**Hand-over note: tracked robot chassis for school robots**

I visited an education supplier that lends robots to schools and clubs and repairs them in its own workshop. It needs a tracked, skid-steer robot chassis with its drive motors. The supplier adds battery, electronics and attachments itself. It wants 2,000 a year.

What it has to do:

- Carry 12 kg, with the load's centre at the middle of the mounting surface and up to 50 mm above it.
- With that load: run at 0.4 m/s on the level, turn on the spot on a hard floor, climb a 10 degree ramp and cross door strips 10 mm high.
- Survive a track jammed at full power, in either direction, with the load aboard. Pupils will do this.

What it has to fit:

- A locker space of 330 mm long, 280 mm wide and 140 mm high, with everything that sticks out. One pupil carries it, so 2 kg at most.
- 15 mm of free height between the tracks when loaded.
- A flat mounting surface of at least 170 x 110 mm for M3 hardware. It must also take one standard servo (body 40 x 20 mm, screws on 10 x 48 to 49.5 mm) and two micro servos (body 23 x 12 mm, screws 28 mm apart).
- The front 80 mm must stay open from above down to the floor, 120 mm wide, for a gripper.
- A 12 V battery and the supplier's own two-channel driver, which gives 6 A a channel and can hold acceleration to 0.5 m/s².

Where it lives: indoors, dry, on dusty floors, at 10 to 40 °C.

Repairs: worn running parts must be replaceable one at a time with hand tools. Wear of the tracks must be taken up without new parts.

# The design

Positions are in mm: x runs to the tail, z up from the floor.

## 1. What 12 kg asks of each track

Chassis and load weigh 13.6 kg, or 133 N. I assume a track resistance of 8 % of the weight and a sideways friction of 0.4; both need testing.

- Ramp: 133 x (sin 10° + 0.08 cos 10°) = 34 N, or 17 N a side.
- Turn on the spot, with 178 mm of ground contact and tracks 208 mm apart: 0.4 x 133 x 178 / 4 / 208 = 11.4 N, plus 5.3 N of resistance, so 17 N a side.
- Jam: whatever the motor gives at stall.

Contact shorter than the track spacing keeps the turn no harder than the ramp.

## 2. An open nose decides the frame

A closed tub would be stiffer, but its front wall and floor would block the gripper. The frame is therefore an open U: two side plates joined only by a deck over the rear. The deck starts 94 mm behind the front of the tracks. The axle ends leave 140 mm between the sides.

The price is flex, so thickness matters. With a track jammed in reverse and 12 kg aboard, I estimate 165 MPa at the worst place in 3 mm 5052-H32, which typically yields at 193 but is guaranteed only to 160 (ASTM B209). Bending stress goes with the square of thickness, so 2 mm would see about 370 MPa. Plates and deck are drawn at 3 mm, but 165 exceeds the guaranteed 160: thicker sheet or a cross-member behind the open nose must bring it down.

The deck is 198 x 149 mm. Four M4 screws in close 4.3 mm holes set the two sides parallel.

## 3. Raised ends, three road wheels

A sprocket at floor level would put its axis near z = 27, and a 37 mm gearbox round it would hang 9 mm off the floor. I raise the sprocket to 58.5, so the gearbox clears by 40 mm. The front idler sits at 57, so the track meets a door strip on a slope. The plates' ears are then the lowest points, at 17 mm.

Three road wheels a side stand 89 mm apart. With two, 178 mm of track would lie unsupported. The floors are flat, so the axles are rigid.

## 4. Motors that fit between the plates

At the sprocket's pitch radius of 24.1 mm, 17 N needs 0.41 N m.

| | Each side |
|---|---|
| Needed, ramp or turn | 0.41 N m |
| Motor, rated | 0.45 N m at 1.4 A |
| Motor, stall | 2 N m at 5.5 A |
| Track pull at stall | 2 / 0.0241 = 83 N |

A 12 V gear motor of 50:1 and 200 rpm is rated just above this, on assumed resistances. A common 57 mm long can behind the 24 mm gearbox would need 2 x 81 = 162 mm, and the plates stand 156 mm apart. I choose a short can, 54.8 mm with its gearbox.

The sprocket is carried by the motor's 6 mm shaft alone, through a coupling, with its middle 20 mm beyond the gearbox boss. At stall the shaft bends with 83 x 20 / 21.2 = 78 MPa.

## 5. Tracks that are mended link by link

A moulded rubber belt runs more quietly, but one cut scraps the whole loop. I use 69 hinged links a side at 9.4 mm pitch, each on a steel pin. At 276,000 links a year, moulding in acetal is the natural process, with side cores for the pin bores.

Two guide horns on each link straddle the wheel with 0.5 mm of play a side. Between them the link is as high as its hinge barrels, so the wheels roll on a level path.

The sprocket has 16 teeth on two 2 mm discs. Twelve teeth would bring the horn tips to 10.5 mm from the axis, where the posts between the discs stand. The flanks lean 12 degrees, so a pull of 83 N lifts the hinge by only 83 x tan 12° = 18 N.

## 6. Free wheels and the take-up

Ten like wheels, 38 mm across, are moulded in acetal, each round one 626 bearing. An M6 x 40 screw is the fixed axle and clamps only the inner ring, through a turned spacer. In a reverse jam both runs pull on the idler with up to 147 N together, 23 mm outside the plate: 147 x 23 / 10.7 = 316 MPa in the thread core, if the clamped spacer carries none of it. A stainless class 70 screw yields at 450. That leaves 134 for preload, so the tightening torque has to be worked out.

The top roller's axle sits in an upright slot. Its 25 mm of travel changes the loop by about 10 mm, just over one link. A new track leaves about 2 mm to take up; after that a link comes out and the roller starts low again. The jam presses the roller down with up to 49 N, which the clamped joint holds by friction: at 0.15 this takes 49 / 0.15 = 327 N, and 134 MPa of preload gives 134 x 17.9 = 2400 N.

## 7. Leads

Each motor has a red and a black 20 AWG lead, ending in a keyed plug tied to the front of the gearbox. The plug's mouth faces the open middle, clear of the track. The driver's leads come down through a deck window, or round the deck's front edge if servos fill all three. No lead crosses a moving joint.

## Making

- **Side plates, deck, sprocket discs:** laser cut from 5052-H32 and anodised. At 2,000 sets a year this needs no blanking dies. Each side plate has one bend; the clinch nuts' holes and a hole beside the bend are drilled afterwards.
- **Wheels and links:** injection moulded acetal.
- **Spacers and couplings:** turned 6061-T6, anodised; the couplings get a milled flat.
- **Posts:** turned brass, tapped at both ends.
- **Track pins:** headed from wire, knurled and zinc plated.
- **Bought:** motors, bearings, screws, nuts, washers, plugs and ties.

## Assembly

1. Press the bearings into the wheels and two M4 clinch nuts into each flange.
2. Screw a motor with its leads to each plate, and tie its plug on.
3. Bolt on five wheels a side, with the top roller low.
4. Build each sprocket on its coupling with the tooth rows in line, push it on the shaft until it stops, and tighten the set screws.
5. Pin the links into strips, wrap them round and push in the last pin.
6. Screw the deck on with the chassis on a flat table.
7. Raise the rollers until the tracks are snug, and tighten.

The motor, post, end, set and deck screws get threadlocker. For service, lower the roller and push a pin out at the nose, where the plate stops short of the track. With the track open, each wheel comes off with one screw and its nut.

## Check against the brief

| Target | Verdict |
|---|---|
| 12 kg aboard | Axles to be shown once their preload is set; motor torque, frame and gearbox bearing to be tested |
| 0.4 m/s loaded | Met by calculation: 0.47 m/s at 0.13 N m |
| Turn on the spot | To be tested: with covers it needs 0.41 x 14 / 13.6 = 0.42 of 0.45 N m, at an assumed friction of 0.4. Grippier floors exceed the rating and would need a stronger motor |
| 10 degree ramp | Steady torque to be tested: also 0.42 of 0.45 N m with covers, at an assumed track resistance of 8 %. It tips at about 13 degrees, and a start uphill at 0.5 m/s² comes up to that, so the deck must move forward; starting uphill, which then briefly needs 0.50 N m, to be tested |
| 10 mm strips | To be tested |
| Jammed track | Not met if the jam lasts: 12 x 5.5 = 66 W heats a motor rated at 1.4 A, and nothing cuts it off. Each red lead must get a cut-out that trips at stall and stays open until the power is switched off; its rating is to be found by test. The frame, at an estimated 165 MPa against 160 guaranteed, must be stiffened and then tested; how long the motor bears its stall current is also open |
| 330 x 280 x 140 mm | Met without covers: 320 x 248 x 126 mm over the skids and screw heads |
| 2 kg | Met without covers and stiffening: 1.6 kg nominal, 1.67 kg summed from the pieces |
| 15 mm free height | Not yet shown: 17 mm drawn, but only an estimated 16 mm loaded. To be measured under 12 kg; if short, the plates' ears must be cut back |
| Mounting surface, servos | Met: 198 x 149 mm, with 127 mm clear between the screw heads; three servo windows |
| Open nose 80 x 120 mm | Met: 94 x 140 mm |
| 12 V, 6 A a channel | Not shown: 5.5 A at stall on 12 V, but a full three-cell lithium battery gives 5.5 x 12.6 / 12 = 5.8 A before motor scatter. The motor's highest stall current must be had from its maker; above 6 A, the driver must limit it |
| 10 to 40 °C | Met for new wheels: 20 K of warming takes 0.04 mm off a bearing fit of at least 0.046 mm. The grip after long use, as the acetal relaxes, is to be tested; the motor's rating at 40 °C is still to be confirmed |
| Single repairs, take-up | Met by layout; driving pins out and reusing them to be tested |

Weak spots, all of which stay open:

- **The load sits near the tail.** Its centre is 36.5 mm ahead of the last road axle and up to 172 mm high: atan(36.5 / 172) = 12 degrees, and the chassis's own weight adds about one. Loads must not sit behind the deck's middle. A start at full voltage can reach 3.9 m/s² on friction, and 2.3 lifts the nose, so the driver's limit of 0.5 is a condition of use. On the ramp 9.81 x (cos 10° x tan 13° - sin 10°) = 0.53 lifts it, which leaves that limit no real margin. The deck must therefore move forward; the open nose has 94 - 80 = 14 mm to give. The limit alone won't keep 12 kg from toppling on a pupil, and the track behind the last road wheel rises at 45 degrees, too steep to catch it. Each side plate therefore ends in a tail skid, 18 mm off the floor and about 17 loaded, with its rounded end 84.5 mm behind the last road axle. At the foot of the ramp the skid sinks by 84.5 x sin 10° = 15 mm and stays 2 mm clear. On the ramp it touches after a further asin(17 / 84.5) = 12 degrees. The load's centre, 172 - 24.5 = 147.5 mm above the axle on the level, is then 147.5 x sin 22° - 36.5 x cos 22° = 21 mm behind the axle and the skids touch 77 mm behind it, so a slow topple ends there. A topple at speed is to be tested.
- **The open frame gives.** I estimate 1.2 mm of deck sag under 12 kg, and 4 mm more track slack in a reverse jam. Stiffening must reduce both; whether the track then keeps to its teeth is to be tested.
- **The sprocket is overhung** on the gearbox's own bearing, which has no seal. Wear in dust is to be tested. The motor's maker must also state the radial load it bears; if that is under 83 N at 20 mm, the sprocket needs an outer bearing.
- **The tracks run unguarded** and can pull 83 N. The supplier must teach pupils to keep fingers away. Each track must also get screwed-on covers, outside and inside, over the places where it runs on to the sprocket and wheels, clear of the door strips. The locker leaves 16 mm a side outside, the open nose (140 - 120) / 2 = 10 mm inside, and the covers and the frame's stiffening may together weigh 0.32 kg. Their outlines have to be worked out, with a way in to push out a track pin.

The model below still lacks the cut-outs, the covers, the stiffer frame and the deck's move forward. It can't be released for use by pupils until it has them all.

design.py (build123d, millimetres) builds the pieces and their assembly, and ends with product, the parts list, where each made piece names the folder of its shop programs. Its other words: bodies: what moves as one, the first standing still; joins: how the copies of a body hold; joints: a tree, each at 0 in the pose drawn; stops: copies that meet at the end of a range; loops: pins that close a linkage; couples: gears, screws, belts and cables; rolls: how it runs on the floor; cables: drawn only; order: each copy with the way it comes from, and how far; show: about six seconds of the product at work; along: threaded on before the wire is fixed; carries: the load of its use; yearly: how many are made in a year; spec: the ratings, loads, sizes and flows of such a product; drives: what moves each axis; tools: tool points with their payload; tolerances: datums, sizes and fits that matter, by piece. Part 1 of 2:

FILE: design.py
"""Tracked skid-steer robot chassis. The nose points to -x, and the left side is -y."""

from math import atan2, cos, degrees, dist, hypot, pi, radians, sin, sqrt, tan

from build123d import *


UP = (Align.CENTER, Align.CENTER, Align.MIN)
DOWN = (Align.CENTER, Align.CENTER, Align.MAX)

# Frame
SHEET = 3
BEND_R = 3
PLATE_Y = 81  # outer face of each side plate
DECK_TOP = 122
DECK_X = 48  # middle of the deck
FLANGE_TOP = DECK_TOP - SHEET
FLANGE_W, FLANGE_R = 24, 3
FLANGE_X = (-29, 121)
FLANGE_CORNER = 14  # cut off at the front, to leave the deck's corner slot open
FLANGE_HOLE_D = 4  # under each accessory hole that the flange would cover
CLINCH_HOLE_D, CLINCH_SHANK, CLINCH_D, CLINCH_H = 5.4, 0.9, 7.9, 2  # M4 self-clinching nuts in the flanges
M3_CLEAR, M4_CLEAR, M6_CLEAR = 3.4, 4.3, 6.4  # the deck screws are a close fit, and set the tracks parallel
NUT_COLLAR = 1.8  # holds the nylon ring of a lock nut

# Track link: x from pin to pin, y across the track, z toward the wheels
PITCH = 9.4
LINKS = 69
TRACK_W = 40
TRACK_Y = 104
KNUCKLE_R = 1.8
PIN_SEAT, PIN_BORE = 1.55, 1.7  # the 1.5 pin slides through the five knuckles until its knurl bites in the outermost, and turns in the four
HINGE_GAP = 0.25
REACH = KNUCKLE_R + HINGE_GAP  # room for the neighbour's knuckles
WEB_TOP = 1.2
PATH_Y = 6  # between the horns the link is as high as its knuckles, so that the wheels roll on a level path
FIVE_KNUCKLES = [(-18.5, -16.5), (-12.5, -7.5), (-2, 2), (7.5, 12.5), (16.5, 18.5)]  # y from and to, at x = 0
FOUR_KNUCKLES = [(a[1] + HINGE_GAP, b[0] - HINGE_GAP) for a, b in zip(FIVE_KNUCKLES, FIVE_KNUCKLES[1:])]  # at x = PITCH
BODY_Y = FOUR_KNUCKLES[-1][1]
ROW_Y = 10  # rows of sprocket windows
WINDOW_W = 2.6
WING_L, WING_T, WING_TIP = 6.6, 1.8, 1.25
CLEAT_H, CLEAT_END = 3.2, 1.2
CLEAT_ROOT, CLEAT_TIP = (7.2, 10), (8, 9.8)  # x from and to: the cleat stands under the hinge, so that a wheel can't tip the link
CLEAT_NOTCH_X = 9  # where the next link's knuckles pass
CLEAT_NICKS = [(-13.8, 25), (-4.8, 25), (4.8, -25), (13.8, -25)]  # y and slant
NICK_W, NICK_DEPTH = 1, 0.3
POCKET_DEPTH, POCKET_END = 1.2, 6.6
POCKETS = [(0, 2.2, 2.4, 3.4), (4.9, 2.9, 4.4, 3.4), (14, 2.9, 2.8, 2.2)]  # y, first x, width there, width at the cleat
HORN_Y, HORN_H = 6.5, 7  # middle of each guide horn, and its top above the pins
HORN_L, HORN_T, HORN_DRAFT, HORN_R, HORN_ROOT_R = 4.2, 2, 3, 1.3, 0.4

# Track pin
PIN_D, PIN_L = 1.5, 37
PIN_HEAD_D, PIN_HEAD_H = 2.4, 0.6
PIN_KNURL_D, PIN_KNURL_L = PIN_SEAT + 0.1, 1.8  # over the crests; the knurl is drawn smooth
PIN_SEAT_LIMITS, PIN_KNURL_LIMITS = [-0.04, 0.05], [-0.02, 0.02]  # the plated shank slides in the smallest seat, and the knurl bites in the largest
BORE_X = PITCH - (PIN_BORE - PIN_D) / 2  # the running bore is set in by its play, so that a taut track has the sprocket's pitch

# Free wheel on a 626 bearing
WHEEL_D, WHEEL_W = 38, 10
WHEEL_WALL = 2.2
WHEEL_HUB_D, WHEEL_BORE = 24, 11
WHEEL_DRAFT = 0.6
SPOKES, SPOKE_W = 5, 2
SPOKE_R, SPOKE_LEAN = 1.2, 0.15
SEAT_PAD_W = 1.2
BEARING_BORE, BEARING_D, BEARING_W = 6, 19, 6
INNER_RING_D, SHIELD_D = 10.2, 16.4
SEAT_D, SEAT_STEP = BEARING_D - 0.1, 0.45  # moulded to size with a shoulder; it grips over the whole scatter of the moulding
SEAT_LIMITS = [-0.08, 0.045]  # the largest seat still grips when warm
LIP_D, LIP_H, LIP_LAND, LIP_MOUTH_D = 18.6, 0.5, 0.1, 19.1  # the bearing snaps in behind a lip, which strips off the core
SEAT_Z = WHEEL_W - LIP_H - BEARING_W
SPACER_D, SPACER_BORE, SPACER_CHAMFER = 10, 6.2, 0.3  # bears on the inner ring only
WHEEL_Y = TRACK_Y - WHEEL_W / 2
BEARING_Y = WHEEL_Y + SEAT_Z
SPACER_L = BEARING_Y - PLATE_Y
FOOT_D, FOOT_T = 15, 2  # the top roller's spacer bridges the slot with a foot
AXLE_L = 40
LOCK_WASHER_D, LOCK_WASHER_T = 9.9, 1.6
FLANGE_NUT_D, FLANGE_NUT_EDGE, FLANGE_NUT_H = 14.2, 1.1, 6  # DIN 6923 M6, on the other side of the slot

# Axes, as x and z
WRAP_R = hypot(WHEEL_D / 2 + KNUCKLE_R, PITCH / 2)  # of the pins round a wheel, on which each link lies with its middle
ROAD_Z = CLEAT_H + WRAP_R  # with the track taut; under load the road wheels settle 0.5 on to its lower run
ROAD_X, ROAD_STEP = -4.5, 89
ROAD_WHEELS = [(ROAD_X + k * ROAD_STEP, ROAD_Z) for k in (-1, 0, 1)]
IDLER = (-120.5, 57)
SPROCKET = (114.5, 58.5)
ROLLER_X, ROLLER_SLOT = 13, (70, 95)  # the top roller's slot takes up one link's length of track
SAG = 3  # of the long run ahead of the roller

# Sprocket
TEETH, DISC_T = 16, 2
PITCH_R = PITCH / 2 / sin(pi / TEETH)
ROOT_R = PITCH_R - KNUCKLE_R - 0.05
TIP_R, TOOTH_ROOT, TOOTH_TIP, TOOTH_R = 25.8, 5.6, 4, 1.5  # flanks of 12 degrees, so that the pull doesn't lift the knuckles out
RIM_R, WEB_R, WEB_FILLET = 19, 11, 1.5  # the three windows lie between the rim and a triangular web
POST_R, POST_D, POST_THREAD, POST_CHAMFER = 13, 5, 7.5, 0.2
POST_L = 2 * ROW_Y - DISC_T
SPROCKET_ANGLE = 7

# Gear motor: 37 mm spur gearbox with six M3 on a 31 mm circle and a 6 mm D shaft
GEARBOX_D, GEARBOX_L, GEARBOX_OFFSET = 37, 24, 7
CAN_D, CAN_L = 34.5, 30.8
MOTOR_L = GEARBOX_L + CAN_L
GEARBOX_PLATES, END_CAP, SEAM = (3, 1), 2, 0.3  # front and rear plate of the gearbox, the can's end cap, and the seams at them
REAR_BOSS_D, REAR_BOSS_H, ROTOR_SHAFT_D, ROTOR_HOLE_D = 10, 2.5, 2, 3.5  # the rotor's shaft ends in the rear bearing
BOSS_D, BOSS_H = 12, 6
SHAFT_D, SHAFT_L, SHAFT_FLAT, SHAFT_FLAT_L = 6, 21, 2.5, 12
MOTOR_RING_R, MOTOR_THREAD = 15.5, 4  # screws may enter 3 mm
MOTOR_HOLES = [(MOTOR_RING_R * cos(radians(a)) - GEARBOX_OFFSET, MOTOR_RING_R * sin(radians(a))) for a in (90, 150, 210, 270, 330, 30)]
MOTOR_SCREWS = MOTOR_HOLES[:4]
TAG_R, TAG_L = 11, 6
MOTOR_Y = PLATE_Y - SHEET
CAN = (SPROCKET[0] - GEARBOX_OFFSET, SPROCKET[1])

# Coupling
COUPLING_D, COUPLING_FLAT, COUPLING_CHAMFER = 15, 6.5, 0.4
KEY_PLAY = 0.2  # round the coupling, in the inner disc
COUPLING_Y = MOTOR_Y + BOSS_H + 1
COUPLING_L = TRACK_Y + POST_L / 2 - COUPLING_Y
COUPLING_BORE = 6.02
COUPLING_BORE_L = MOTOR_Y + SHAFT_L - COUPLING_Y  # the shaft's end stops on the bore's floor, with the teeth in line with the wheels
END_THREAD, END_DRILL = 10, 11.5  # depths of the M6 for the end screw, and of its 5 mm hole
SET_SCREW_Z, SET_SCREW_L = (5, 12), 4

# Motor leads
LEAD_D = 1.8  # 20 AWG, silicone
LEAD_R, LEAD_ANGLE = GEARBOX_D / 2 + LEAD_D / 2 + 0.1, 140  # the leads lie along the gearbox, above and below the plug
PLUG, PLUG_PITCH, PLUG_DEPTH = (5.2, 10.2, 13.7), 5, 6  # XT30 with pins
PLUG_R = GEARBOX_D / 2 + PLUG[0] / 2  # it lies on the front of the gearbox, with its mouth toward the open middle
PLUG_Y = MOTOR_Y - GEARBOX_L + PLUG[2]  # its back
TIE_Y, TIE_W, TIE_T = PLUG_Y - 4, 2.5, 1  # the tie holds the plug and both leads, and takes their pull off the tags

# Side plate, as x and z
NOSE_R, EAR_R = 11.5, 7.5
BELLY_Z, BELLY_R, EAR_SPREAD = 29, 10, 25.5
PLATE_NOSE = [(-115, 71, 6), (-96, 92, 2), (-41, 92, 3), (-13.5, 110.5, 4)]  # x, z and corner radius, from the nose up to the flange
PLATE_TAIL = [(124.5, 112.5, 2), (124.5, 107, 3.5), (98, 106.5, 10), (73, 92.5, 4),
              (128, 73, 10), (128, 52, 8), (175, 31, 6), (175, 17, 6),  # the last two round the end of the tail skid
              (ROAD_WHEELS[2][0] + EAR_SPREAD, BELLY_Z, BELLY_R)]
PLATE_WINDOWS = [[(-56, 71), (5, 71), (10, 54.5), (-51, 54.5)], [(21, 71), (63, 71), (68, 54.5), (26, 54.5)]]
WINDOW_R, TOP_WINDOW_R = 4.5, 2
TOP_WINDOW = [(-23, 95), (-11, 107), (17.5, 107), (6, 98)]
OVAL_L, OVAL_W, OVAL_AHEAD, OVAL_Z = 13, 9.5, 2.5, 36.5
MOTOR_PILOT_D = BOSS_D + 0.3  # centres the gearbox by its boss
PLATE_HOLE_D = 3.2
PLATE_HOLES = [(-110, 68), (-102, 77), (-91, 44.5), (-74, 85.5), (-71, 44.5), (-43.5, 85.5), (17.5, 43), (29, 87.5),
               (35, 76), (42.5, 76.5), (50, 76), (50, 104.5), (57, 104.5), (96, 58.5)]
TAIL_HOLE = (119, 111)

# Deck, from its middle
DECK_L, DECK_W, DECK_R = 198, 149, 10
CLUSTER_X, CLUSTER_Y = 47.5, 55.5  # four like clusters of accessory holes
CLUSTER = [(7.5, 7), (7.5, -7), (15, 11.5), (15, -11.5), (15, -19.5)]  # mirrored in x; y counts outward
DECK_SCREWS = [(x * (CLUSTER_X + CLUSTER[2][0]), y * (CLUSTER_Y + CLUSTER[2][1])) for x in (-1, 1) for y in (-1, 1)]
QUARTERS = [(x, y) for x in (-1, 1) for y in (-1, 1)]
ACCESSORY_HOLES = [hole for i, j in QUARTERS for x, y in CLUSTER for k in (-1, 1) if (hole := (i * CLUSTER_X + k * x, j * (CLUSTER_Y + y))) not in DECK_SCREWS]
CLINCH_HOLES, FLANGE_HOLES = ([(DECK_X + x, PLATE_Y - y) for x, y in holes if y > PLATE_Y - FLANGE_W]  # y inward from the plate's outer face
                              for holes in (DECK_SCREWS, ACCESSORY_HOLES))
DECK_HOLE_D, DECK_SMALL_D = 3.8, 3
DECK_HOLES = [(-30.5, -26.5), (46, 47.5), (46.5, -27)]
DECK_SMALL_HOLES = [(-58.5, 25), (-38, 24.5), (-31, 25), (-62.5, -25), (-50, -18), (-23, -18), (-16, -25.5)]
DECK_SHORT_SLOT = [(-32.5, 44), (-30, 48)]
CORNER_HOLE, CORNER_SLOT, CORNER_SLOT_L = (89, 64.5), (81, 57.5), 19
CABLE_HOLE_D, CABLE_HOLES = 10, [(-58.5, 0), (55.5, 0)]
CROSS_SLOT_X, CROSS_SLOT_L = -46, 31
SERVO_X, SERVO_WINDOW, SERVO_SCREWS, SERVO_NOTCH = 7, (21, 41), (10, 49.5), 3.5  # standard servo, screws on 10 x 48 to 49.5
MICRO_X, MICRO_WINDOW, MICRO_SCREWS, MICRO_NOTCH = 75.5, (12.5, 24), 28, 2.5  # 9 g micro servo, screws 28 apart


def toward(centre, radius, angle):
    return centre[0] + radius * cos(angle), centre[1] + radius * sin(angle)


def tangent(a, ra, b, rb):
    """Direction of the outward normal of the line that runs anticlockwise from circle a to circle b."""
    d = dist(a, b)
    return atan2(b[1] - a[1], b[0] - a[0]) - atan2(sqrt(d * d - (ra - rb) ** 2), ra - rb)


def track_line(roller_z, slack):
    """The line of the pins as a function of the way along it, from a pin in the sprocket over the top roller; and its length."""
    free = [(centre, WRAP_R) for centre in ((ROLLER_X, roller_z), IDLER, ROAD_WHEELS[0], ROAD_WHEELS[2])]
    wheels = [(SPROCKET, PITCH_R), *free, (SPROCKET, PITCH_R)]
    leave = [tangent(*a, *b) for a, b in zip(wheels, wheels[1:])]
    first = radians(SPROCKET_ANGLE)
    turns = [(b - a) % (2 * pi) for a, b in zip([first, *leave], [*leave, first])]
    runs = [dist(toward(*a, n), toward(*b, n)) for a, b, n in zip(wheels, wheels[1:], leave)]
    length = sum(radius * turn for (_, radius), turn in zip(wheels, turns)) + sum(runs)

    def point(way):
        way, angle = way % length, first
        for (centre, radius), turn, run, sag in zip(wheels, turns, [*runs, length], [0, SAG, 0, 0, 0, 0]):
            if way < radius * turn:
                return toward(centre, radius, angle + way / radius)
            way, angle = way - radius * turn, angle + turn
            if way < run:
                return toward(toward(centre, radius - slack * sag * sin(pi * way / run) ** 2, angle), way, angle + pi / 2)
            way -= run

    return point, length


def lay_track(roller_z, slack=1, turned=0):
    """Each pin's x and z with the sprocket turned by so many degrees, and by how much the links overrun the loop."""
    point, length = track_line(roller_z, slack)
    start = PITCH_R * radians(turned)
    pins, way = [], start
    for _ in range(LINKS):
        pins.append(point(way))
        for _ in range(5):
            way += PITCH - dist(pins[-1], point(way))
    return pins, way - start - length


def take_up(overrun, low, high):
    """The setting between low and high at which the loop just closes."""
    while high - low > 1e-6:
        middle = (low + high) / 2
        low, high = (middle, high) if overrun(middle) > 0 else (low, middle)
    return low


ROLLER = (ROLLER_X, take_up(lambda z: lay_track(z)[1], *ROLLER_SLOT))


def track_pins(turned=0):
    return lay_track(ROLLER[1], take_up(lambda slack: lay_track(ROLLER[1], slack, turned)[1], 0, 2), turned)[0]


def headings(pins):
    """The direction of each link, in degrees."""
    return [degrees(atan2(b[1] - a[1], b[0] - a[0])) for a, b in zip(pins, pins[1:] + pins[:1])]


PINS = track_pins()
AXLES = {"idler": IDLER, "road wheel 1": ROAD_WHEELS[0], "road wheel 2": ROAD_WHEELS[1], "road wheel 3": ROAD_WHEELS[2], "top roller": ROLLER}
SPOKE_ANGLES = (45, 45, 14, 12, 0)


def plate_profile(top):
    """The side plate's face up to the height top, with its windows and holes."""
    nose_foot = tangent(IDLER, NOSE_R, ROAD_WHEELS[0], EAR_R)
    corners = [(FLANGE_X[0], top, 0), (FLANGE_X[1], top, 0), *PLATE_TAIL]
    slope = tangent(ROAD_WHEELS[2], EAR_R, (ROAD_WHEELS[2][0] + EAR_SPREAD, BELLY_Z), 0)
    ear_tip = ROAD_Z + EAR_R / sin(slope)
    for x, _ in ROAD_WHEELS[:0:-1]:
        corners += [(x, ear_tip, EAR_R), (x - EAR_SPREAD, BELLY_Z, BELLY_R), (x - ROAD_STEP + EAR_SPREAD, BELLY_Z, BELLY_R)]
    corners += [(*toward(ROAD_WHEELS[0], EAR_R, slope), 0), (*toward(ROAD_WHEELS[0], EAR_R, nose_foot), 0),
                (*toward(IDLER, NOSE_R, nose_foot), 0), (*toward(IDLER, NOSE_R, pi / 2), 0), *PLATE_NOSE]
    with BuildSketch() as profile:
        Polygon(*[c[:2] for c in corners[::-1]], align=None)
        for x, z, radius in corners:
            if radius:
                fillet(profile.vertices().sort_by_distance((x, z, 0))[0], radius)
        with Locations(IDLER):
            Circle(NOSE_R)
        with Locations(ROAD_WHEELS[0]):
            Circle(EAR_R)
        for window, radius in [*[(w, WINDOW_R) for w in PLATE_WINDOWS], (TOP_WINDOW, TOP_WINDOW_R)]:
            with BuildSketch(mode=Mode.SUBTRACT) as opening:
                Polygon(*window[::-1], align=None)
                fillet(opening.vertices(), radius)
        with Locations(*[(x - OVAL_AHEAD, OVAL_Z) for x, _ in ROAD_WHEELS]):
            SlotOverall(OVAL_L, OVAL_W, mode=Mode.SUBTRACT)
        with Locations((ROLLER_X, sum(ROLLER_SLOT) / 2)):
            SlotCenterToCenter(ROLLER_SLOT[1] - ROLLER_SLOT[0], M6_CLEAR, rotation=90, mode=Mode.SUBTRACT)
        with Locations(IDLER, *ROAD_WHEELS):
            Circle(M6_CLEAR / 2, mode=Mode.SUBTRACT)
        with Locations(*PLATE_HOLES):
            Circle(PLATE_HOLE_D / 2, mode=Mode.SUBTRACT)
        with Locations(SPROCKET):
            Circle(MOTOR_PILOT_D / 2, mode=Mode.SUBTRACT)
            with Locations(*MOTOR_SCREWS):
                Circle(M3_CLEAR / 2, mode=Mode.SUBTRACT)
    return profile.sketch


def flange_profile():
    """The flat of the flange: x as on the chassis, y inward from the plate's outer face."""
    root = BEND_R + SHEET
    with BuildSketch() as profile:
        with Locations((FLANGE_X[0], root)):
            Rectangle(FLANGE_X[1] - FLANGE_X[0], FLANGE_W - root, align=Align.MIN)
        chamfer(profile.vertices().group_by(Axis.Y)[-1].sort_by(Axis.X)[0], FLANGE_CORNER)
        fillet([v for v in profile.vertices() if v.Y > root + 1], FLANGE_R)
        with Locations(*FLANGE_HOLES):
            Circle(FLANGE_HOLE_D / 2, mode=Mode.SUBTRACT)
    return profile.sketch


def make_left_plate():
    root = BEND_R + SHEET
    face, flange = plate_profile(FLANGE_TOP - root), flange_profile()
    with BuildPart() as plate:
        extrude(Plane.XZ * face, amount=SHEET, dir=(0, 1, 0))
        with BuildSketch(Plane.YZ.offset(FLANGE_X[0])):
            with Locations((root, FLANGE_TOP - root)):
                Circle(root)
                Circle(BEND_R, mode=Mode.SUBTRACT)
                Rectangle(root, root, align=(Align.MAX, Align.MIN), mode=Mode.INTERSECT)
        extrude(amount=FLANGE_X[1] - FLANGE_X[0])
        extrude(Plane.XY.offset(FLANGE_TOP) * flange, amount=SHEET, dir=(0, 0, -1))
        with Locations(Plane.XZ * Pos(*TAIL_HOLE)):
            Cylinder(PLATE_HOLE_D / 2, 2 * SHEET, mode=Mode.SUBTRACT)
        with Locations(*[(x, y, FLANGE_TOP) for x, y in CLINCH_HOLES]):
            Hole(CLINCH_HOLE_D / 2, SHEET)
    return plate.part


def make_right_plate():
    left = make_left_plate()
    with BuildPart() as plate:
        add(left)
        mirror(about=Plane.XZ, mode=Mode.REPLACE)
    return plate.part


def make_deck():
    with BuildPart() as deck:
        with BuildSketch():
            RectangleRounded(DECK_L, DECK_W, DECK_R)
            with Locations(*ACCESSORY_HOLES, *DECK_HOLES, *[(i * CORNER_HOLE[0], j * CORNER_HOLE[1]) for i, j in QUARTERS]):
                Circle(DECK_HOLE_D / 2, mode=Mode.SUBTRACT)
            with Locations(*DECK_SCREWS):
                Circle(M4_CLEAR / 2, mode=Mode.SUBTRACT)
            with Locations(*DECK_SMALL_HOLES):
                Circle(DECK_SMALL_D / 2, mode=Mode.SUBTRACT)
            with Locations(*CABLE_HOLES):
                Circle(CABLE_HOLE_D / 2, mode=Mode.SUBTRACT)
            SlotArc(Edge.make_line(*DECK_SHORT_SLOT), DECK_HOLE_D, mode=Mode.SUBTRACT)
            with Locations(*[Location((i * CORNER_SLOT[0], j * CORNER_SLOT[1]), -45 * i * j) for i, j in QUARTERS]):
                SlotOverall(CORNER_SLOT_L, DECK_SMALL_D, mode=Mode.SUBTRACT)
            with Locations((CROSS_SLOT_X, 0)):
                SlotOverall(CROSS_SLOT_L, DECK_SMALL_D, rotation=90, mode=Mode.SUBTRACT)
            with Locations((SERVO_X, 0)):
                RectangleRounded(*SERVO_WINDOW, 1, mode=Mode.SUBTRACT)
                with GridLocations(SERVO_SCREWS[0], 0, 2, 1):
                    SlotCenterToCenter(SERVO_SCREWS[1], SERVO_NOTCH, rotation=90, mode=Mode.SUBTRACT)
            with GridLocations(2 * MICRO_X, 0, 2, 1):
                RectangleRounded(*MICRO_WINDOW, 1, mode=Mode.SUBTRACT)
                SlotCenterToCenter(MICRO_SCREWS, MICRO_NOTCH, rotation=90, mode=Mode.SUBTRACT)
        extrude(amount=SHEET)
    return deck.part


def seat_section():
    """Radius and height along the bearing seat: lead-in, lip, and the seat down to its shoulder."""
    top = WHEEL_W - LIP_H
    return [(LIP_MOUTH_D / 2, WHEEL_W), (LIP_D / 2, top + LIP_LAND), (LIP_D / 2, top), (SEAT_D / 2, top - (SEAT_D - LIP_D) / 2), (SEAT_D / 2, SEAT_Z)]


def make_wheel():
    lean = tan(radians(WHEEL_DRAFT))
    r, core_r = WHEEL_D / 2, SEAT_D / 2 - SEAT_STEP
    with BuildPart() as wheel:
        with BuildSketch(Plane.XZ):
            Polygon((WHEEL_BORE / 2, 0), (r, 0), (r - lean * WHEEL_W, WHEEL_W), *seat_section(), (core_r, SEAT_Z),
                    (core_r - 0.05, WHEEL_WALL), (WHEEL_BORE / 2 + 0.05, WHEEL_WALL), align=None)
        revolve(axis=Axis.Z)
        fillet(wheel.edges().filter_by(GeomType.CIRCLE).group_by(Axis.Z)[-1].sort_by(SortBy.RADIUS)[-1], 0.5)
        with PolarLocations(SHIELD_D / 2, SPOKES, 180 / SPOKES):  # pads behind the bearing meet its outer ring only
            Box(WHEEL_WALL, SEAT_PAD_W, SEAT_Z, align=(Align.MIN, Align.CENTER, Align.MIN))
        for z, inset in ((WHEEL_W, 0), (WHEEL_WALL, SPOKE_LEAN)):
            with BuildSketch(Plane.XY.offset(z)) as pocket:
                Circle(r - WHEEL_WALL - inset)
                Circle(WHEEL_HUB_D / 2 + inset, mode=Mode.SUBTRACT)
                root = toward((0, 0), (SPOKE_W / 2 + inset) / sin(pi / SPOKES), pi / SPOKES)
                Polygon(root, toward(root, WHEEL_D, 0), toward(root, WHEEL_D, 2 * pi / SPOKES), align=None, mode=Mode.INTERSECT)
                fillet(pocket.vertices(), SPOKE_R - inset)
        pocket = loft(ruled=True, mode=Mode.PRIVATE)
        with PolarLocations(0, SPOKES):
            add(pocket, mode=Mode.SUBTRACT)
    return wheel.part


def make_spacer():
    with BuildPart() as spacer:
        Cylinder(SPACER_D / 2, SPACER_L, align=UP)
        Hole(SPACER_BORE / 2)
        chamfer(spacer.edges().filter_by(GeomType.CIRCLE), SPACER_CHAMFER)
    return spacer.part


def make_roller_spacer():
    with BuildPart() as spacer:
        Cylinder(SPACER_D / 2, SPACER_L, align=UP)
        with Locations((0, 0, SPACER_L)):
            Cylinder(FOOT_D / 2, FOOT_T, align=DOWN)
        Hole(SPACER_BORE / 2)
        rims = spacer.edges().filter_by(GeomType.CIRCLE).group_by(Axis.Z)
        chamfer(rims[0] + rims[-1] + [rims[1].sort_by(SortBy.RADIUS)[-1]], SPACER_CHAMFER)
    return spacer.part


def disc_profile():
    """Teeth, windows and post holes, alike in both discs; a post stands in line with a tooth gap."""
    foot = sqrt(ROOT_R**2 - (TOOTH_ROOT / 2) ** 2)
    with BuildSketch() as profile:
        Circle(ROOT_R)
        with PolarLocations(0, TEETH, 180 / TEETH):
            Polygon((foot, -TOOTH_ROOT / 2), (TIP_R, -TOOTH_TIP / 2), (TIP_R, TOOTH_TIP / 2), (foot, TOOTH_ROOT / 2), align=None)
        fillet([v for v in profile.vertices() if abs(v.Y) > 0.1], TOOTH_R)  # tips and gullets
        with BuildSketch(mode=Mode.SUBTRACT) as windows:
            Circle(RIM_R)
            RegularPolygon(WEB_R, 3, major_radius=False, mode=Mode.SUBTRACT)
            fillet(windows.vertices(), WEB_FILLET)
        with PolarLocations(POST_R, 3):
            Circle(M3_CLEAR / 2, mode=Mode.SUBTRACT)
    return profile.sketch


def make_outer_disc():
    profile = disc_profile()
    with BuildPart() as disc:
        extrude(profile, amount=DISC_T)
        Hole(M6_CLEAR / 2)
    return disc.part


def make_inner_disc():
    profile = disc_profile()
    with BuildPart() as disc:
        extrude(profile, amount=DISC_T)
        with BuildSketch():  # a D hole keys the disc on the coupling
            Circle(COUPLING_D / 2 + KEY_PLAY)
            with Locations((-COUPLING_FLAT - KEY_PLAY, 0)):
                Rectangle(COUPLING_D, COUPLING_D, align=(Align.MAX, Align.CENTER), mode=Mode.SUBTRACT)
        extrude(amount=DISC_T, mode=Mode.SUBTRACT)
    return disc.part


def make_post():
    with BuildPart() as post:
        Cylinder(POST_D / 2, POST_L, align=UP)
        chamfer(post.edges().filter_by(GeomType.CIRCLE), POST_CHAMFER)
        Hole(2.5 / 2)
        with Locations((0, 0, 0), (0, 0, POST_L)):
            Cylinder(1.5, 2 * POST_THREAD, mode=Mode.SUBTRACT)  # M3 in both ends
    return post.part


def make_coupling():
    with BuildPart() as coupling:
        Cylinder(COUPLING_D / 2, COUPLING_L, align=UP)
        with Locations((0, 0, COUPLING_L)):
            Hole(3, END_THREAD)  # M6 for the end screw
            Hole(2.5, END_DRILL)
        with Locations((0, 0, COUPLING_L - END_DRILL)):
            Cone(0, 2.5, 2.5 * tan(radians(20)), align=DOWN, mode=Mode.SUBTRACT)  # the drill's point
        Cylinder(COUPLING_BORE / 2, COUPLING_BORE_L, align=UP, mode=Mode.SUBTRACT)  # takes the 6 mm D shaft
        ends = coupling.edges().filter_by(GeomType.CIRCLE).group_by(Axis.Z)
        chamfer(ends[0] + ends[-1], COUPLING_CHAMFER)
        with Locations((-COUPLING_FLAT, 0, 0)):
            Box(COUPLING_D, COUPLING_D, COUPLING_L, align=(Align.MAX, Align.CENTER, Align.MIN), mode=Mode.SUBTRACT)
        with Locations(*[Location((0, 0, z), (0, -90, 0)) for z in SET_SCREW_Z]):
            Cylinder(1.5, COUPLING_D, align=UP, mode=Mode.SUBTRACT)  # M3 for the set screws
    return coupling.part


def make_track_link():
    with BuildPart() as link:
        with Locations((PITCH / 2, 0, -KNUCKLE_R)):
            Box(PITCH - 2 * REACH, 2 * BODY_Y, WEB_TOP + KNUCKLE_R, align=UP)
            Box(PITCH - 2 * REACH, TRACK_W, WING_T, align=UP)  # the wings, wider beyond the knuckles
            with GridLocations(0, TRACK_W - WING_TIP, 1, 2):
                Box(WING_L, WING_TIP, WING_T, align=UP)
            # The outer knuckles join the body and the wings without a slit
            Box(PITCH / 2 - REACH, 2 * FIVE_KNUCKLES[-1][1], WEB_TOP + KNUCKLE_R, align=(Align.MAX, Align.CENTER, Align.MIN))
            with GridLocations(0, 2 * FIVE_KNUCKLES[-1][1] + HINGE_GAP, 1, 2):
                Box(WING_L / 2, HINGE_GAP, WING_T, align=(Align.MAX, Align.CENTER, Align.MIN))
        with Locations((PITCH - REACH, 0, 0)):  # the cleat's footing
            Box(CLEAT_ROOT[1] - PITCH + REACH, 2 * BODY_Y, KNUCKLE_R, align=(Align.MIN, Align.CENTER, Align.MAX))
        for z, (x0, x1), end in ((-KNUCKLE_R, CLEAT_ROOT, 0), (-CLEAT_H, CLEAT_TIP, CLEAT_END)):
            with BuildSketch(Plane.XY.offset(z)):
                with Locations(((x0 + x1) / 2, 0)):
                    Rectangle(x1 - x0, 2 * (BODY_Y - end))
        loft(ruled=True)
        with Locations(*[Location((sum(CLEAT_TIP) / 2, y, -CLEAT_H), (0, 0, slant)) for y, slant in CLEAT_NICKS]):
            Box(PITCH / 2, NICK_W, 2 * NICK_DEPTH, mode=Mode.SUBTRACT)
        for y0, y1 in FIVE_KNUCKLES[1:-1]:  # the cleat runs on under the next link's knuckles
            with BuildSketch(Plane.XZ.offset(-y1 - HINGE_GAP)):
                with Locations((PITCH, 0)):
                    Circle(REACH)
                with Locations((CLEAT_NOTCH_X, 0)):
                    Rectangle(REACH, 2 * CLEAT_H, align=(Align.MIN, Align.CENTER))
            extrude(amount=y1 - y0 + 2 * HINGE_GAP, mode=Mode.SUBTRACT)
        for x, knuckles in ((0, FIVE_KNUCKLES), (PITCH, FOUR_KNUCKLES)):
            for y0, y1 in knuckles:
                with BuildSketch(Plane.XZ.offset(-y1)):
                    with Locations((x, 0)):
                        Circle(KNUCKLE_R)
                    with Locations(((x + PITCH / 2) / 2, (WEB_TOP - KNUCKLE_R) / 2)):
                        Rectangle(PITCH / 2, WEB_TOP + KNUCKLE_R)
                extrude(amount=y1 - y0)
        for y in (-ROW_Y, ROW_Y):  # windows for the sprocket teeth, bridged by the cleat
            with BuildSketch(Plane.XZ.offset(-y)):
                Rectangle(PITCH, 2 * REACH, align=(Align.MIN, Align.CENTER))
                Circle(KNUCKLE_R, mode=Mode.SUBTRACT)
            extrude(amount=WINDOW_W / 2, both=True, mode=Mode.SUBTRACT)
        with BuildSketch(Plane.XY.offset(-KNUCKLE_R)):
            for y, x, first, last in POCKETS:
                for mid in {y, -y}:
                    Polygon((x, mid - first / 2), (POCKET_END, mid - last / 2), (POCKET_END, mid + last / 2), (x, mid + first / 2), align=None)
        extrude(amount=POCKET_DEPTH, mode=Mode.SUBTRACT)
        with BuildSketch(Plane.XY.offset(WEB_TOP)):  # guide horns, which straddle the wheels
            with Locations((PITCH / 2, -HORN_Y), (PITCH / 2, HORN_Y)):
                Rectangle(HORN_L, HORN_T)
        extrude(amount=HORN_H - WEB_TOP, taper=HORN_DRAFT)
        fillet(link.edges(Select.LAST).group_by(Axis.Z)[0], HORN_ROOT_R)
        fillet(link.edges().group_by(Axis.Z)[-1].filter_by(Axis.Y), HORN_R)
        with BuildSketch(Plane.XY.offset(WEB_TOP)):  # the wheels' path
            Rectangle(PITCH, 2 * PATH_Y, align=(Align.MIN, Align.CENTER))
            for x, neighbours in ((0, FOUR_KNUCKLES), (PITCH, FIVE_KNUCKLES)):
                for y0, y1 in neighbours:
                    with Locations((x, (y0 + y1) / 2)):
                        Rectangle(2 * REACH, y1 - y0 + 2 * HINGE_GAP, mode=Mode.SUBTRACT)
        extrude(amount=KNUCKLE_R - WEB_TOP)
        with BuildSketch(Plane.XZ):
            Circle(PIN_SEAT / 2)
            with Locations((BORE_X, 0)):
                Circle(PIN_BORE / 2)
        extrude(amount=TRACK_W / 2, both=True, mode=Mode.SUBTRACT)
    return link.part


def pin_section():
    """Radius and height round the pin: the head bears on z = 0, and the knurled neck under it grips the outermost knuckle."""
    return [(0, -PIN_L), (PIN_D / 2 - 0.2, -PIN_L), (PIN_D / 2, -PIN_L + 0.4), (PIN_D / 2, -PIN_KNURL_L - 0.3), (PIN_KNURL_D / 2, -PIN_KNURL_L),
            (PIN_KNURL_D / 2, 0), (PIN_HEAD_D / 2, 0), (PIN_HEAD_D / 2, PIN_HEAD_H - 0.2), (PIN_HEAD_D / 2 - 0.2, PIN_HEAD_H), (0, PIN_HEAD_H)]


def make_track_pin():
    with BuildPart() as pin:
        with BuildSketch(Plane.XZ):
            Polygon(*pin_section(), align=None)
        revolve(axis=Axis.Z)
    return pin.part


# Bought parts


def make_gear_motor():
    front, rear = GEARBOX_PLATES
    with BuildPart() as motor:
        with Locations((-GEARBOX_OFFSET, 0, 0)):
            Cylinder(GEARBOX_D / 2, GEARBOX_L, align=DOWN)
            Cylinder(CAN_D / 2, MOTOR_L, align=DOWN)
        fillet(motor.edges().filter_by(GeomType.CIRCLE).group_by(Axis.Z)[0], 1)
        for d, depth in ((GEARBOX_D, front), (GEARBOX_D, GEARBOX_L - rear), (CAN_D, MOTOR_L - END_CAP)):
            with BuildSketch(Plane(origin=(-GEARBOX_OFFSET, 0, -depth))):
                Circle(d / 2 + SEAM)
                Circle(d / 2 - SEAM, mode=Mode.SUBTRACT)
            extrude(amount=SEAM, mode=Mode.SUBTRACT)
        with Locations(*MOTOR_HOLES):
            Cylinder(1.5, MOTOR_THREAD, align=DOWN, mode=Mode.SUBTRACT)
        Cylinder(BOSS_D / 2, BOSS_H, align=UP)
        chamfer(motor.edges().group_by(Axis.Z)[-1], 0.4)
        Cylinder(SHAFT_D / 2 + 0.03, 2 * BOSS_H, mode=Mode.SUBTRACT)
        with Locations((-GEARBOX_OFFSET, 0, -MOTOR_L)):
            Cylinder(REAR_BOSS_D / 2, REAR_BOSS_H, align=DOWN)
            fillet(motor.edges().group_by(Axis.Z)[0], 0.8)
            Cylinder(ROTOR_HOLE_D / 2, REAR_BOSS_H, align=DOWN, mode=Mode.SUBTRACT)
            Cylinder(ROTOR_SHAFT_D / 2, REAR_BOSS_H, align=DOWN)
            with Locations((0, -TAG_R), (0, TAG_R)):
                Box(3, 0.5, TAG_L, align=DOWN)  # solder tags
    return motor.part


def make_motor_shaft():
    with BuildPart() as shaft:
        with Locations((0, 0, 0.1 - BOSS_H)):
            Cylinder(SHAFT_D / 2, SHAFT_L + BOSS_H - 0.1, align=UP)
        chamfer(shaft.edges().group_by(Axis.Z)[-1], 0.4)
        with Locations((-SHAFT_FLAT, 0, SHAFT_L - SHAFT_FLAT_L)):
            Box(SHAFT_D, SHAFT_D, SHAFT_FLAT_L, align=(Align.MAX, Align.CENTER, Align.MIN), mode=Mode.SUBTRACT)
    return shaft.part


def make_plug():
    with BuildPart() as plug:
        with BuildSketch() as outline:
            Rectangle(*PLUG[:2])
            chamfer(outline.vertices().group_by(Axis.Y)[0], 1.4)  # the key
        extrude(amount=PLUG[2])
        with BuildSketch(Plane.XY.offset(PLUG[2])):
            offset(outline.sketch, -0.5, kind=Kind.INTERSECTION)
            with GridLocations(0, PLUG_PITCH, 1, 2):
                Circle(1, mode=Mode.SUBTRACT)  # pins
        extrude(amount=-PLUG_DEPTH, mode=Mode.SUBTRACT)
    return plug.part


def make_cable_tie():
    upper = [(toward((0, 0), LEAD_R, radians(LEAD_ANGLE)), LEAD_D / 2 + 0.05), ((-PLUG_R - PLUG[0] / 2 + 0.2, PLUG[1] / 2 - 0.2), 0.3)]
    bundle = [((0, 0), GEARBOX_D / 2), *upper, *[((x, -y), r) for (x, y), r in upper[::-1]]]  # gearbox, lead, the plug's two corners, lead
    with BuildPart() as tie:
        with BuildSketch():
            for grow, mode in ((TIE_T, Mode.ADD), (0, Mode.SUBTRACT)):
                rounds = [(centre, r + grow) for centre, r in bundle]
                Polygon(*[toward(*end, tangent(*a, *b)) for a, b in zip(rounds, rounds[1:] + rounds[:1]) for end in (a, b)], align=None, mode=mode)
                for centre, r in rounds:
                    with Locations(centre):
                        Circle(r, mode=mode)
        extrude(amount=TIE_W / 2, both=True)
        with Locations((-PLUG_R - PLUG[0] / 2 - TIE_T / 2, 0, 0)):
            Box(3.6, 5, 4.7, align=(Align.MAX, Align.CENTER, Align.CENTER))  # head
    return tie.part


def make_inner_ring():
    with BuildPart() as ring:
        Cylinder(INNER_RING_D / 2, BEARING_W, align=UP)
        Hole(BEARING_BORE / 2)
    return ring.part


def make_outer_ring():
    with BuildPart() as ring:
        Cylinder(BEARING_D / 2, BEARING_W, align=UP)
        chamfer(ring.edges().filter_by(GeomType.CIRCLE), 0.3)
        Hole(INNER_RING_D / 2 + 0.05)
        with Locations((0, 0, 0), (0, 0, BEARING_W)):
            Cylinder(SHIELD_D / 2, 0.6, mode=Mode.SUBTRACT)  # the shields lie below the faces
    return ring.part


def make_cap_screw(d, length, head_d, key):
    with BuildPart() as screw:
        Cylinder(head_d / 2, d, align=UP)
        chamfer(screw.edges().group_by(Axis.Z)[-1], d / 12)
        Cylinder(d / 2, length, align=DOWN)
        chamfer(screw.edges().group_by(Axis.Z)[0], d / 10)
        with BuildSketch(Plane.XY.offset(d)):
            RegularPolygon(key / 2, 6, major_radius=False)
        extrude(amount=-0.55 * d, mode=Mode.SUBTRACT)
    return screw.part


def make_pan_screw(length):
    with BuildPart() as screw:
        Cylinder(2.8, 2.4, align=UP)
        fillet(screw.edges().group_by(Axis.Z)[-1], 1.3)
        Cylinder(1.5, length, align=DOWN)
        chamfer(screw.edges().group_by(Axis.Z)[0], 0.35)
        with BuildSketch(Plane.XY.offset(2.4)):
            Rectangle(2.8, 0.7)
            Rectangle(0.7, 2.8)
        extrude(amount=-1.4, mode=Mode.SUBTRACT)
    return screw.part


def make_set_screw():
    with BuildPart() as screw:
        Cylinder(1.5, SET_SCREW_L, align=DOWN)
        chamfer(screw.edges().group_by(Axis.Z)[0], 0.35)
        with BuildSketch():
            RegularPolygon(0.75, 6, major_radius=False)
        extrude(amount=-1.5, mode=Mode.SUBTRACT)
    return screw.part


def make_lock_nut(d, flats, height):
    with BuildPart() as nut:
        Cylinder(flats * 0.58, height, align=UP)
        chamfer(nut.edges().filter_by(GeomType.CIRCLE), flats * 0.07)
        with BuildSketch():
            RegularPolygon(flats / 2, 6, major_radius=False)
        extrude(amount=height, mode=Mode.INTERSECT)
        Cylinder(flats * 0.47, height + NUT_COLLAR, align=UP)
        chamfer(nut.edges().group_by(Axis.Z)[-1], flats * 0.07)
        Hole(d / 2)
    return nut.part


def make_flange_nut(d, flats):
    with BuildPart() as nut:
        Cylinder(flats * 0.58, FLANGE_NUT_H, align=UP)
        chamfer(nut.edges().group_by(Axis.Z)[-1], flats * 0.07)
        with BuildSketch():
            RegularPolygon(flats / 2, 6, major_radius=False)
        extrude(amount=FLANGE_NUT_H, mode=Mode.INTERSECT)
        Cylinder(FLANGE_NUT_D / 2, FLANGE_NUT_EDGE, align=UP)  # its teeth are not drawn
        with Locations((0, 0, FLANGE_NUT_EDGE)):
            Cone(FLANGE_NUT_D / 2, flats * 0.48, 1, align=UP)
        Hole(d / 2)
    return nut.part


def make_clinch_nut():
    with BuildPart() as nut:
        Cylinder(CLINCH_D / 2, CLINCH_H, align=UP)
        Cylinder(CLINCH_HOLE_D / 2, CLINCH_SHANK, align=DOWN)
        Hole(4 / 2)
    return nut.part


def make_lock_washer():
    with BuildPart() as washer:
        Cylinder(LOCK_WASHER_D / 2, LOCK_WASHER_T, align=UP)
        Hole(6.1 / 2)
        with Locations(Location((LOCK_WASHER_D / 2, 0, LOCK_WASHER_T / 2), (30, 0, 0))):
            Box(LOCK_WASHER_D / 2, 0.3, 4 * LOCK_WASHER_T, mode=Mode.SUBTRACT)
    return washer.part


# Places. Side s is -1 on the left and 1 on the right.

SIDES = {"left": -1, "right": 1}


def axial(s, centre, y, angle=0):
    """On a cross axis at y from the middle: z points outward, and x is turned up from the tail by angle."""
    return Plane((centre[0], s * y, centre[1]), x_dir=(cos(radians(angle)), 0, sin(radians(angle))), z_dir=(0, s, 0)).location


def on_axles(y, but=None):
    return [axial(s, centre, y, angle) for s in SIDES.values() for centre, angle in zip(AXLES.values(), SPOKE_ANGLES) if centre != but]


def on_sprockets(y):
    return [axial(s, SPROCKET, y, SPROCKET_ANGLE) for s in SIDES.values()]


def on_posts(y):
    return [place * Rot(0, 0, 120 * k) * Pos(POST_R, 0, 0) for place in on_sprockets(y) for k in range(3)]


def on_links(s):
    return [Location((x, s * TRACK_Y, z), (0, -heading, 0)) for (x, z), heading in zip(PINS, headings(PINS))]

if __name__ == "__main__":
    flip = Rot(180, 0, 0)
    wheel, spacer, inner_ring, outer_ring = make_wheel(), make_spacer(), make_inner_ring(), make_outer_ring()
    axle, lock_washer, axle_nut = make_cap_screw(6, AXLE_L, 10, 5), make_lock_washer(), make_lock_nut(6, 10, 5.2)
    motor, shaft, motor_screw = make_gear_motor(), make_motor_shaft(), make_pan_screw(6)
    outer_disc, inner_disc, post, coupling = make_outer_disc(), make_inner_disc(), make_post(), make_coupling()
    post_screw, end_screw, set_screw = make_pan_screw(8), make_cap_screw(6, 10, 10, 5), make_set_screw()
    roller_spacer, roller_nut = make_roller_spacer(), make_flange_nut(6, 10)
    deck_screw, deck_nut = make_cap_screw(4, 10, 7, 3), make_clinch_nut()
    link, pin, plug, tie = make_track_link(), make_track_pin(), make_plug(), make_cable_tie()
    assembly = Compound(children=[
        Pos(0, -PLATE_Y, 0) * make_left_plate(),  # Left plate-1
        Pos(0, PLATE_Y, 0) * make_right_plate(),  # Right plate-1
        Pos(DECK_X, 0, FLANGE_TOP) * make_deck(),  # Deck-1
        *[Pos(DECK_X + x, y, DECK_TOP) * deck_screw for x, y in DECK_SCREWS],  # Deck screw
        *[Pos(DECK_X + x, y, FLANGE_TOP - SHEET) * flip * deck_nut for x, y in DECK_SCREWS],  # Deck nut
        *[place * wheel for place in on_axles(WHEEL_Y)],  # Wheel
        *[place * outer_ring for place in on_axles(BEARING_Y)],  # Bearing outer ring
        *[place * inner_ring for place in on_axles(BEARING_Y)],  # Bearing inner ring
        *[place * spacer for place in on_axles(PLATE_Y, but=ROLLER)],  # Axle spacer
        *[axial(s, ROLLER, BEARING_Y) * flip * roller_spacer for s in SIDES.values()],  # Roller spacer
        *[place * lock_washer for place in on_axles(BEARING_Y + BEARING_W)],  # Lock washer
        *[place * axle for place in on_axles(BEARING_Y + BEARING_W + LOCK_WASHER_T)],  # Axle screw
        *[place * flip * axle_nut for place in on_axles(PLATE_Y - SHEET, but=ROLLER)],  # Axle nut
        *[axial(s, ROLLER, PLATE_Y - SHEET) * flip * roller_nut for s in SIDES.values()],  # Roller nut
        *[axial(s, SPROCKET, MOTOR_Y) * motor for s in SIDES.values()],  # Gear motor
        *[place * shaft for place in on_sprockets(MOTOR_Y)],  # Motor shaft
        *[axial(s, SPROCKET, PLATE_Y) * Pos(*at) * motor_screw for s in SIDES.values() for at in MOTOR_SCREWS],  # Motor screw
        *[axial(s, CAN, TIE_Y) * tie for s in SIDES.values()],  # Cable tie
        *[axial(s, CAN, PLUG_Y) * Pos(-PLUG_R, 0, 0) * flip * plug for s in SIDES.values()],  # Motor plug
        *[place * coupling for place in on_sprockets(COUPLING_Y)],  # Coupling
        *[place * Pos(-SHAFT_FLAT - SET_SCREW_L, 0, z) * Rot(0, -90, 0) * set_screw for place in on_sprockets(COUPLING_Y) for z in SET_SCREW_Z],  # Set screw
        *[place * inner_disc for place in on_sprockets(TRACK_Y - POST_L / 2 - DISC_T)],  # Inner disc
        *[place * outer_disc for place in on_sprockets(TRACK_Y + POST_L / 2)],  # Outer disc
        *[place * post for place in on_posts(TRACK_Y - POST_L / 2)],  # Post
        *[place * post_screw for place in on_posts(TRACK_Y + POST_L / 2 + DISC_T)],  # Post screw
        *[place * flip * post_screw for place in on_posts(TRACK_Y - POST_L / 2 - DISC_T)],  # Post screw
        *[place * end_screw for place in on_sprockets(TRACK_Y + POST_L / 2 + DISC_T)],  # End screw
        *[place * link for s in SIDES.values() for place in on_links(s)],  # Track link
        *[axial(s, at, TRACK_Y + FIVE_KNUCKLES[-1][1]) * pin for s in SIDES.values() for at in PINS],  # Track pin
    ])

MOTOR = "gear motor 37 mm, 12 V, 50:1, 200 rpm, 0.45 N m at 1.4 A, stall 2 N m at 5.5 A"
RATED, STALL, RPM = 0.45, 2, 200
BLACK, BRIGHT = "#16161e anodised", "stainless steel"
pieces = {
    "Left plate": {"folder": "left_plate", "material": "aluminium 5052-H32", "finish": BLACK},
    "Right plate": {"folder": "right_plate", "material": "aluminium 5052-H32", "finish": BLACK},
    "Deck": {"folder": "deck", "material": "aluminium 5052-H32", "finish": BLACK},
    "Wheel": {"folder": "wheel", "material": "acetal (POM)", "finish": "black plastic"},
    "Axle spacer": {"folder": "axle_spacer", "material": "aluminium 6061-T6", "finish": BLACK},
    "Roller spacer": {"folder": "roller_spacer", "material": "aluminium 6061-T6", "finish": BLACK},
    "Outer disc": {"folder": "outer_disc", "material": "aluminium 5052-H32", "finish": BLACK},
    "Inner disc": {"folder": "inner_disc", "material": "aluminium 5052-H32", "finish": BLACK},
    "Post": {"folder": "post", "material": "brass C360", "finish": "#5a4a28 brass"},
    "Coupling": {"folder": "coupling", "material": "aluminium 6061-T6", "finish": BLACK},
    "Track link": {"folder": "track_link", "material": "acetal (POM)", "finish": "black plastic"},
    "Track pin": {"folder": "track_pin", "material": "cold-heading steel C10C", "finish": "zinc steel"},
    "Gear motor": {"bought": MOTOR, "material": "steel", "finish": "zinc steel", "grams": 183,
                   "threads": [{"male": False, "d": 3, "pitch": 0.5, "from": [x, y, 0], "to": [x, y, -MOTOR_THREAD]} for x, y in MOTOR_HOLES]},
    "Motor shaft": {"bought": MOTOR, "material": "steel", "finish": "steel", "grams": 7},
    "Motor plug": {"bought": "keyed power plug XT30, 15 A, on two 20 AWG leads", "material": "PA6", "finish": "#d8b020 plastic", "grams": 1},
    "Cable tie": {"bought": "cable tie 2.5 x 160, nylon, 80 N", "material": "PA6", "finish": "black plastic", "grams": 0.45, "flexible": True},
    "Bearing outer ring": {"bought": "BEARING 626"},
    "Bearing inner ring": {"bought": "BEARING 626"},
    "Axle screw": {"bought": f"ISO4762 M6x{AXLE_L}", "finish": BRIGHT},
    "Lock washer": {"bought": "spring lock washer M6, DIN 7980, square section, 6.1 x 9.9 x 1.6", "material": "zinc steel", "finish": "zinc steel", "grams": 0.5},
    "Axle nut": {"bought": "ISO7040 M6", "finish": BRIGHT},
    "Roller nut": {"bought": "serrated flange nut M6, class 8, zinc plated, DIN 6923", "material": "steel, class 8", "finish": "zinc steel", "grams": 3.8,
                   "threads": [{"male": False, "d": 6, "pitch": 1, "from": [0, 0, 0], "to": [0, 0, FLANGE_NUT_H]}]},
    "Deck nut": {"bought": "CLINCH M4"},
    # The next five go in with medium threadlocker, which is not listed as a piece or a join
    "Motor screw": {"bought": "ISO7045 M3x6", "finish": BRIGHT},
    "Post screw": {"bought": "ISO7045 M3x8", "finish": BRIGHT},
    "End screw": {"bought": "ISO4762 M6x10", "finish": BRIGHT},
    "Set screw": {"bought": f"ISO4026 M3x{SET_SCREW_L}"},
    "Deck screw": {"bought": "ISO4762 M4x10", "finish": BRIGHT},
}


def copies(piece, each, side=0):
    """Names of the copies of a piece on one side (0 left, 1 right), where each side has so many."""
    return [f"{piece}-{side * each + k + 1}" for k in range(each)]


def put(names, way, travel):
    return {"put": names, "from": way, "travel": travel}


def bends(pins):
    """The angle at each pin."""
    ways = headings(pins)
    return [(ways[i] - ways[i - 1] + 180) % 360 - 180 for i in range(LINKS)]


FLEX = (-38, 50)  # what a free hinge allows: backward until the next link meets the cleat, and round a wheel until the horns do
LEAD = next(i for i, (x, z) in enumerate(PINS) if x > ROAD_WHEELS[0][0] and z < ROAD_Z)
CREST = min(range(LINKS - 1), key=lambda i: dist(PINS[i], ROLLER) + dist(PINS[i + 1], ROLLER))  # the link on the top roller
LAST, LAST_SWING = CREST + 5, -35  # the link that closes the loop, on the free run ahead of the roller, and how far it is swung back to go in
HINGES = [(LEAD + i) % LINKS for i in range(1, LINKS)]
RUN, BEATS = 17, 3
PHASES = [track_pins(360 / TEETH * beat / BEATS) for beat in range(BEATS)]


def driven(beat):
    teeth, travel = beat // BEATS, PITCH * beat / BEATS
    now, rest = bends(PHASES[beat % BEATS]), bends(PINS)
    pose = {"sprocket": 360 / TEETH * beat / BEATS, "idler": degrees(2 * travel / WHEEL_D), "top roller": degrees(2 * travel / WHEEL_D),
            **{f"pin {i + 1}": now[(i + teeth) % LINKS] - rest[i] for i in HINGES}}
    return {"roll": round(travel, 3), **{f"{side} {name}": round(value, 3) for side in SIDES for name, value in pose.items()}}


bodies = {"frame": ["Deck-1"]}
joints, stops, loops, couples, drives, joins, cables, road, order = [], [], [], [], [], [], [], [], []
for n, (side, s) in enumerate(SIDES.items()):
    k, out, inward = n + 1, [0, s, 0], [0, -s, 0]
    sprocket, track = f"{side} sprocket", f"{side} track"
    links, pins = copies("Track link", LINKS, n), copies("Track pin", LINKS, n)

    def hinge(name, on, moves, centre):
        return {"name": name, "type": "hinge", "on": on, "moves": moves, "at": [centre[0], s * TRACK_Y, centre[1]], "axis": [0, -1, 0]}

    # Plate with its clinch nuts, which go in after anodising; motor and its leads
    plate, deck_nuts = f"{side.title()} plate-1", [f"Deck nut-{i}" for i, (_, y) in enumerate(DECK_SCREWS, 1) if s * y > 0]
    steps = [{"put": [plate]}, put(deck_nuts, [0, 0, -1], 5), put([f"Gear motor-{k}", f"Motor shaft-{k}"], inward, 30), put(copies("Motor screw", 4, n), out, 10),
             put([f"Motor plug-{k}"], [-1, 0, 0], 10), {"put": [f"Cable tie-{k}"], "in_place": "tied"}]
    joins += [[nut, plate, "press"] for nut in deck_nuts] + [[f"Cable tie-{k}", f"{piece}-{k}", "tie"] for piece in ("Gear motor", "Motor plug")]
    tag_y = MOTOR_Y - MOTOR_L - TAG_L + 1.5
    for pole, colour in ((1, "red"), (-1, "black")):
        tag, lead = (CAN[0] - 1.5, CAN[1] + pole * TAG_R), toward(CAN, LEAD_R, radians(pole * LEAD_ANGLE))
        contact = (CAN[0] - PLUG_R, CAN[1] + pole * PLUG_PITCH / 2)
        bow, across = [(a + b) / 2 for a, b in zip(lead, contact)], [contact[0] - lead[0], 0, contact[1] - lead[1]]
        way = [(tag, tag_y, [-1, 0, 0]), ((lead[0] + 7, lead[1]), tag_y, [-1, 0, 0]), (lead, tag_y + 7, out), (lead, PLUG_Y + 1, out),
               (bow, PLUG_Y + 1 + dist(lead, contact) / 2, across), (contact, PLUG_Y + 1, inward), (contact, PLUG_Y, inward)]
        cables.append({"d": LEAD_D, "finish": f"{colour} plastic", "through": [["frame", [x, s * y, z], heading] for (x, z), y, heading in way]})

    # Tensioner: with its nut slackened, the top roller's axle slides from the foot of its slot up against the track.
    # The rest of the slot is for a track that has worn longer; after that, a link comes out.
    tensioner, i = f"{side} tensioner", k * len(AXLES)
    lowest = ROLLER_SLOT[0] - ROLLER[1]
    bodies[tensioner] = [f"{piece}-{i}" for piece in ("Axle screw", "Lock washer", "Bearing inner ring")] + [f"Roller spacer-{k}", f"Roller nut-{k}"]
    joints.append({**hinge(tensioner, "frame", tensioner, ROLLER), "type": "slide", "axis": [0, 0, 1], "range": [lowest, 0], "holds_by": [f"Roller nut-{k}", plate]})
    stops += [{"joint": tensioner, "at": lowest, "between": [f"Axle screw-{i}", plate]}, {"joint": tensioner, "at": 0, "between": [f"Wheel-{i}", links[CREST]]}]

    # Free wheels
    for i, (name, centre) in enumerate(AXLES.items(), n * len(AXLES) + 1):
        name = f"{side} {name}"
        spacer_copy, nut_copy = (f"Roller {piece}-{k}" if centre == ROLLER else f"Axle {piece}-{i - n}" for piece in ("spacer", "nut"))
        bodies[name] = [f"Wheel-{i}", f"Bearing outer ring-{i}"]
        joints.append(hinge(name, tensioner if centre == ROLLER else "frame", name, centre))
        joins += [[f"Bearing outer ring-{i}", f"Wheel-{i}", how] for how in ("press", "snap")]
        if centre in ROAD_WHEELS:
            road.append([name, f"Wheel-{i}"])
        steps += [{"group": name, "steps": [{"put": [f"Wheel-{i}"]}, put([f"Bearing outer ring-{i}", f"Bearing inner ring-{i}"], out, 10),
                                            put([f"Lock washer-{i}"], out, 5), put([f"Axle screw-{i}"], out, AXLE_L + 5), put([spacer_copy], inward, AXLE_L)]},
                  put([f"@{name}"], out, 20), put([nut_copy], inward, 10)]

    # Sprocket
    posts, outer_screws, inner_screws, set_screws = copies("Post", 3, n), copies("Post screw", 3, n), copies("Post screw", 3, n + 2), copies("Set screw", 2, n)
    bodies[sprocket] = [f"Motor shaft-{k}", f"Coupling-{k}", f"Inner disc-{k}", f"Outer disc-{k}", f"End screw-{k}", *posts, *outer_screws, *inner_screws, *set_screws]
    joints.append(hinge(sprocket, "frame", sprocket, SPROCKET))
    drives.append({"joint": sprocket, "by": [f"Gear motor-{k}", f"Motor shaft-{k}"], "rated": RATED, "peak": STALL, "speed": 6 * RPM})
    steps += [{"group": sprocket, "steps": [{"put": [f"Outer disc-{k}"]}, put(posts, inward, 10), put(outer_screws, out, 12), put([f"Inner disc-{k}"], inward, 10),
                                            put(inner_screws, inward, 12), put([f"Coupling-{k}"], inward, 30), put([f"End screw-{k}"], out, 15)]},
              put([f"@{sprocket}"], out, 40), put(set_screws, [-cos(radians(SPROCKET_ANGLE)), 0, -sin(radians(SPROCKET_ANGLE))], 25)]

    # Track
    chain = [f"{side} link {i + 1}" for i in range(LINKS)]
    bodies |= {body: [link, pin] for body, link, pin in zip(chain, links, pins)}
    joins += [[pin, link, "press"] for link, pin in zip(links, pins)]
    joints.append({**hinge(track, "frame", chain[LEAD], PINS[LEAD]), "type": "slide", "axis": [1, 0, 0], "range": [0, RUN * PITCH]})
    joints += [{**hinge(f"{side} pin {i + 1}", chain[i - 1], chain[i], PINS[i]), "range": [end - bends(PINS)[i] for end in FLEX], "limp": True} for i in HINGES]
    loops.append({"between": [chain[LEAD - 1], chain[LEAD]], "at": [PINS[LEAD][0], s * TRACK_Y, PINS[LEAD][1]], "axis": [0, -1, 0]})
    couples.append({"follows": track, "drive": sprocket, "ratio": TEETH * PITCH / 360, "between": [links[0], f"Outer disc-{k}"]})
    # The links are pinned into a strip on the bench, and only the last pin goes in on the wheels; here they are laid on singly
    outward = [Vector(sin(radians(way)), 0, -cos(radians(way))) for way in headings(PINS)]
    unhook = outward[LAST].rotate(Axis.Y, -90 - LAST_SWING)  # along the last link as swung, from under its neighbour's cleat
    steps += [*[put([links[i]], list(outward[i]), 15) for i in range(LAST - 1, LAST - LINKS, -1)],
              {"put": [links[LAST]], "turn": {"at": [PINS[LAST][0], s * TRACK_Y, PINS[LAST][1]], "axis": [0, -1, 0], "angle": LAST_SWING},
               "path": [list(2 * unhook), list(15 * outward[LAST])]},
              put(pins, out, PIN_L + 5)]
    order.append({"group": f"{side} side", "steps": steps})

order += [{"put": ["Deck-1"]}, put(["@left side"], [0, 0, -1], 20), put(["@right side"], [0, 0, -1], 20), put(copies("Deck screw", 4), [0, 0, 1], 15)]

PAYLOAD_KG = 12
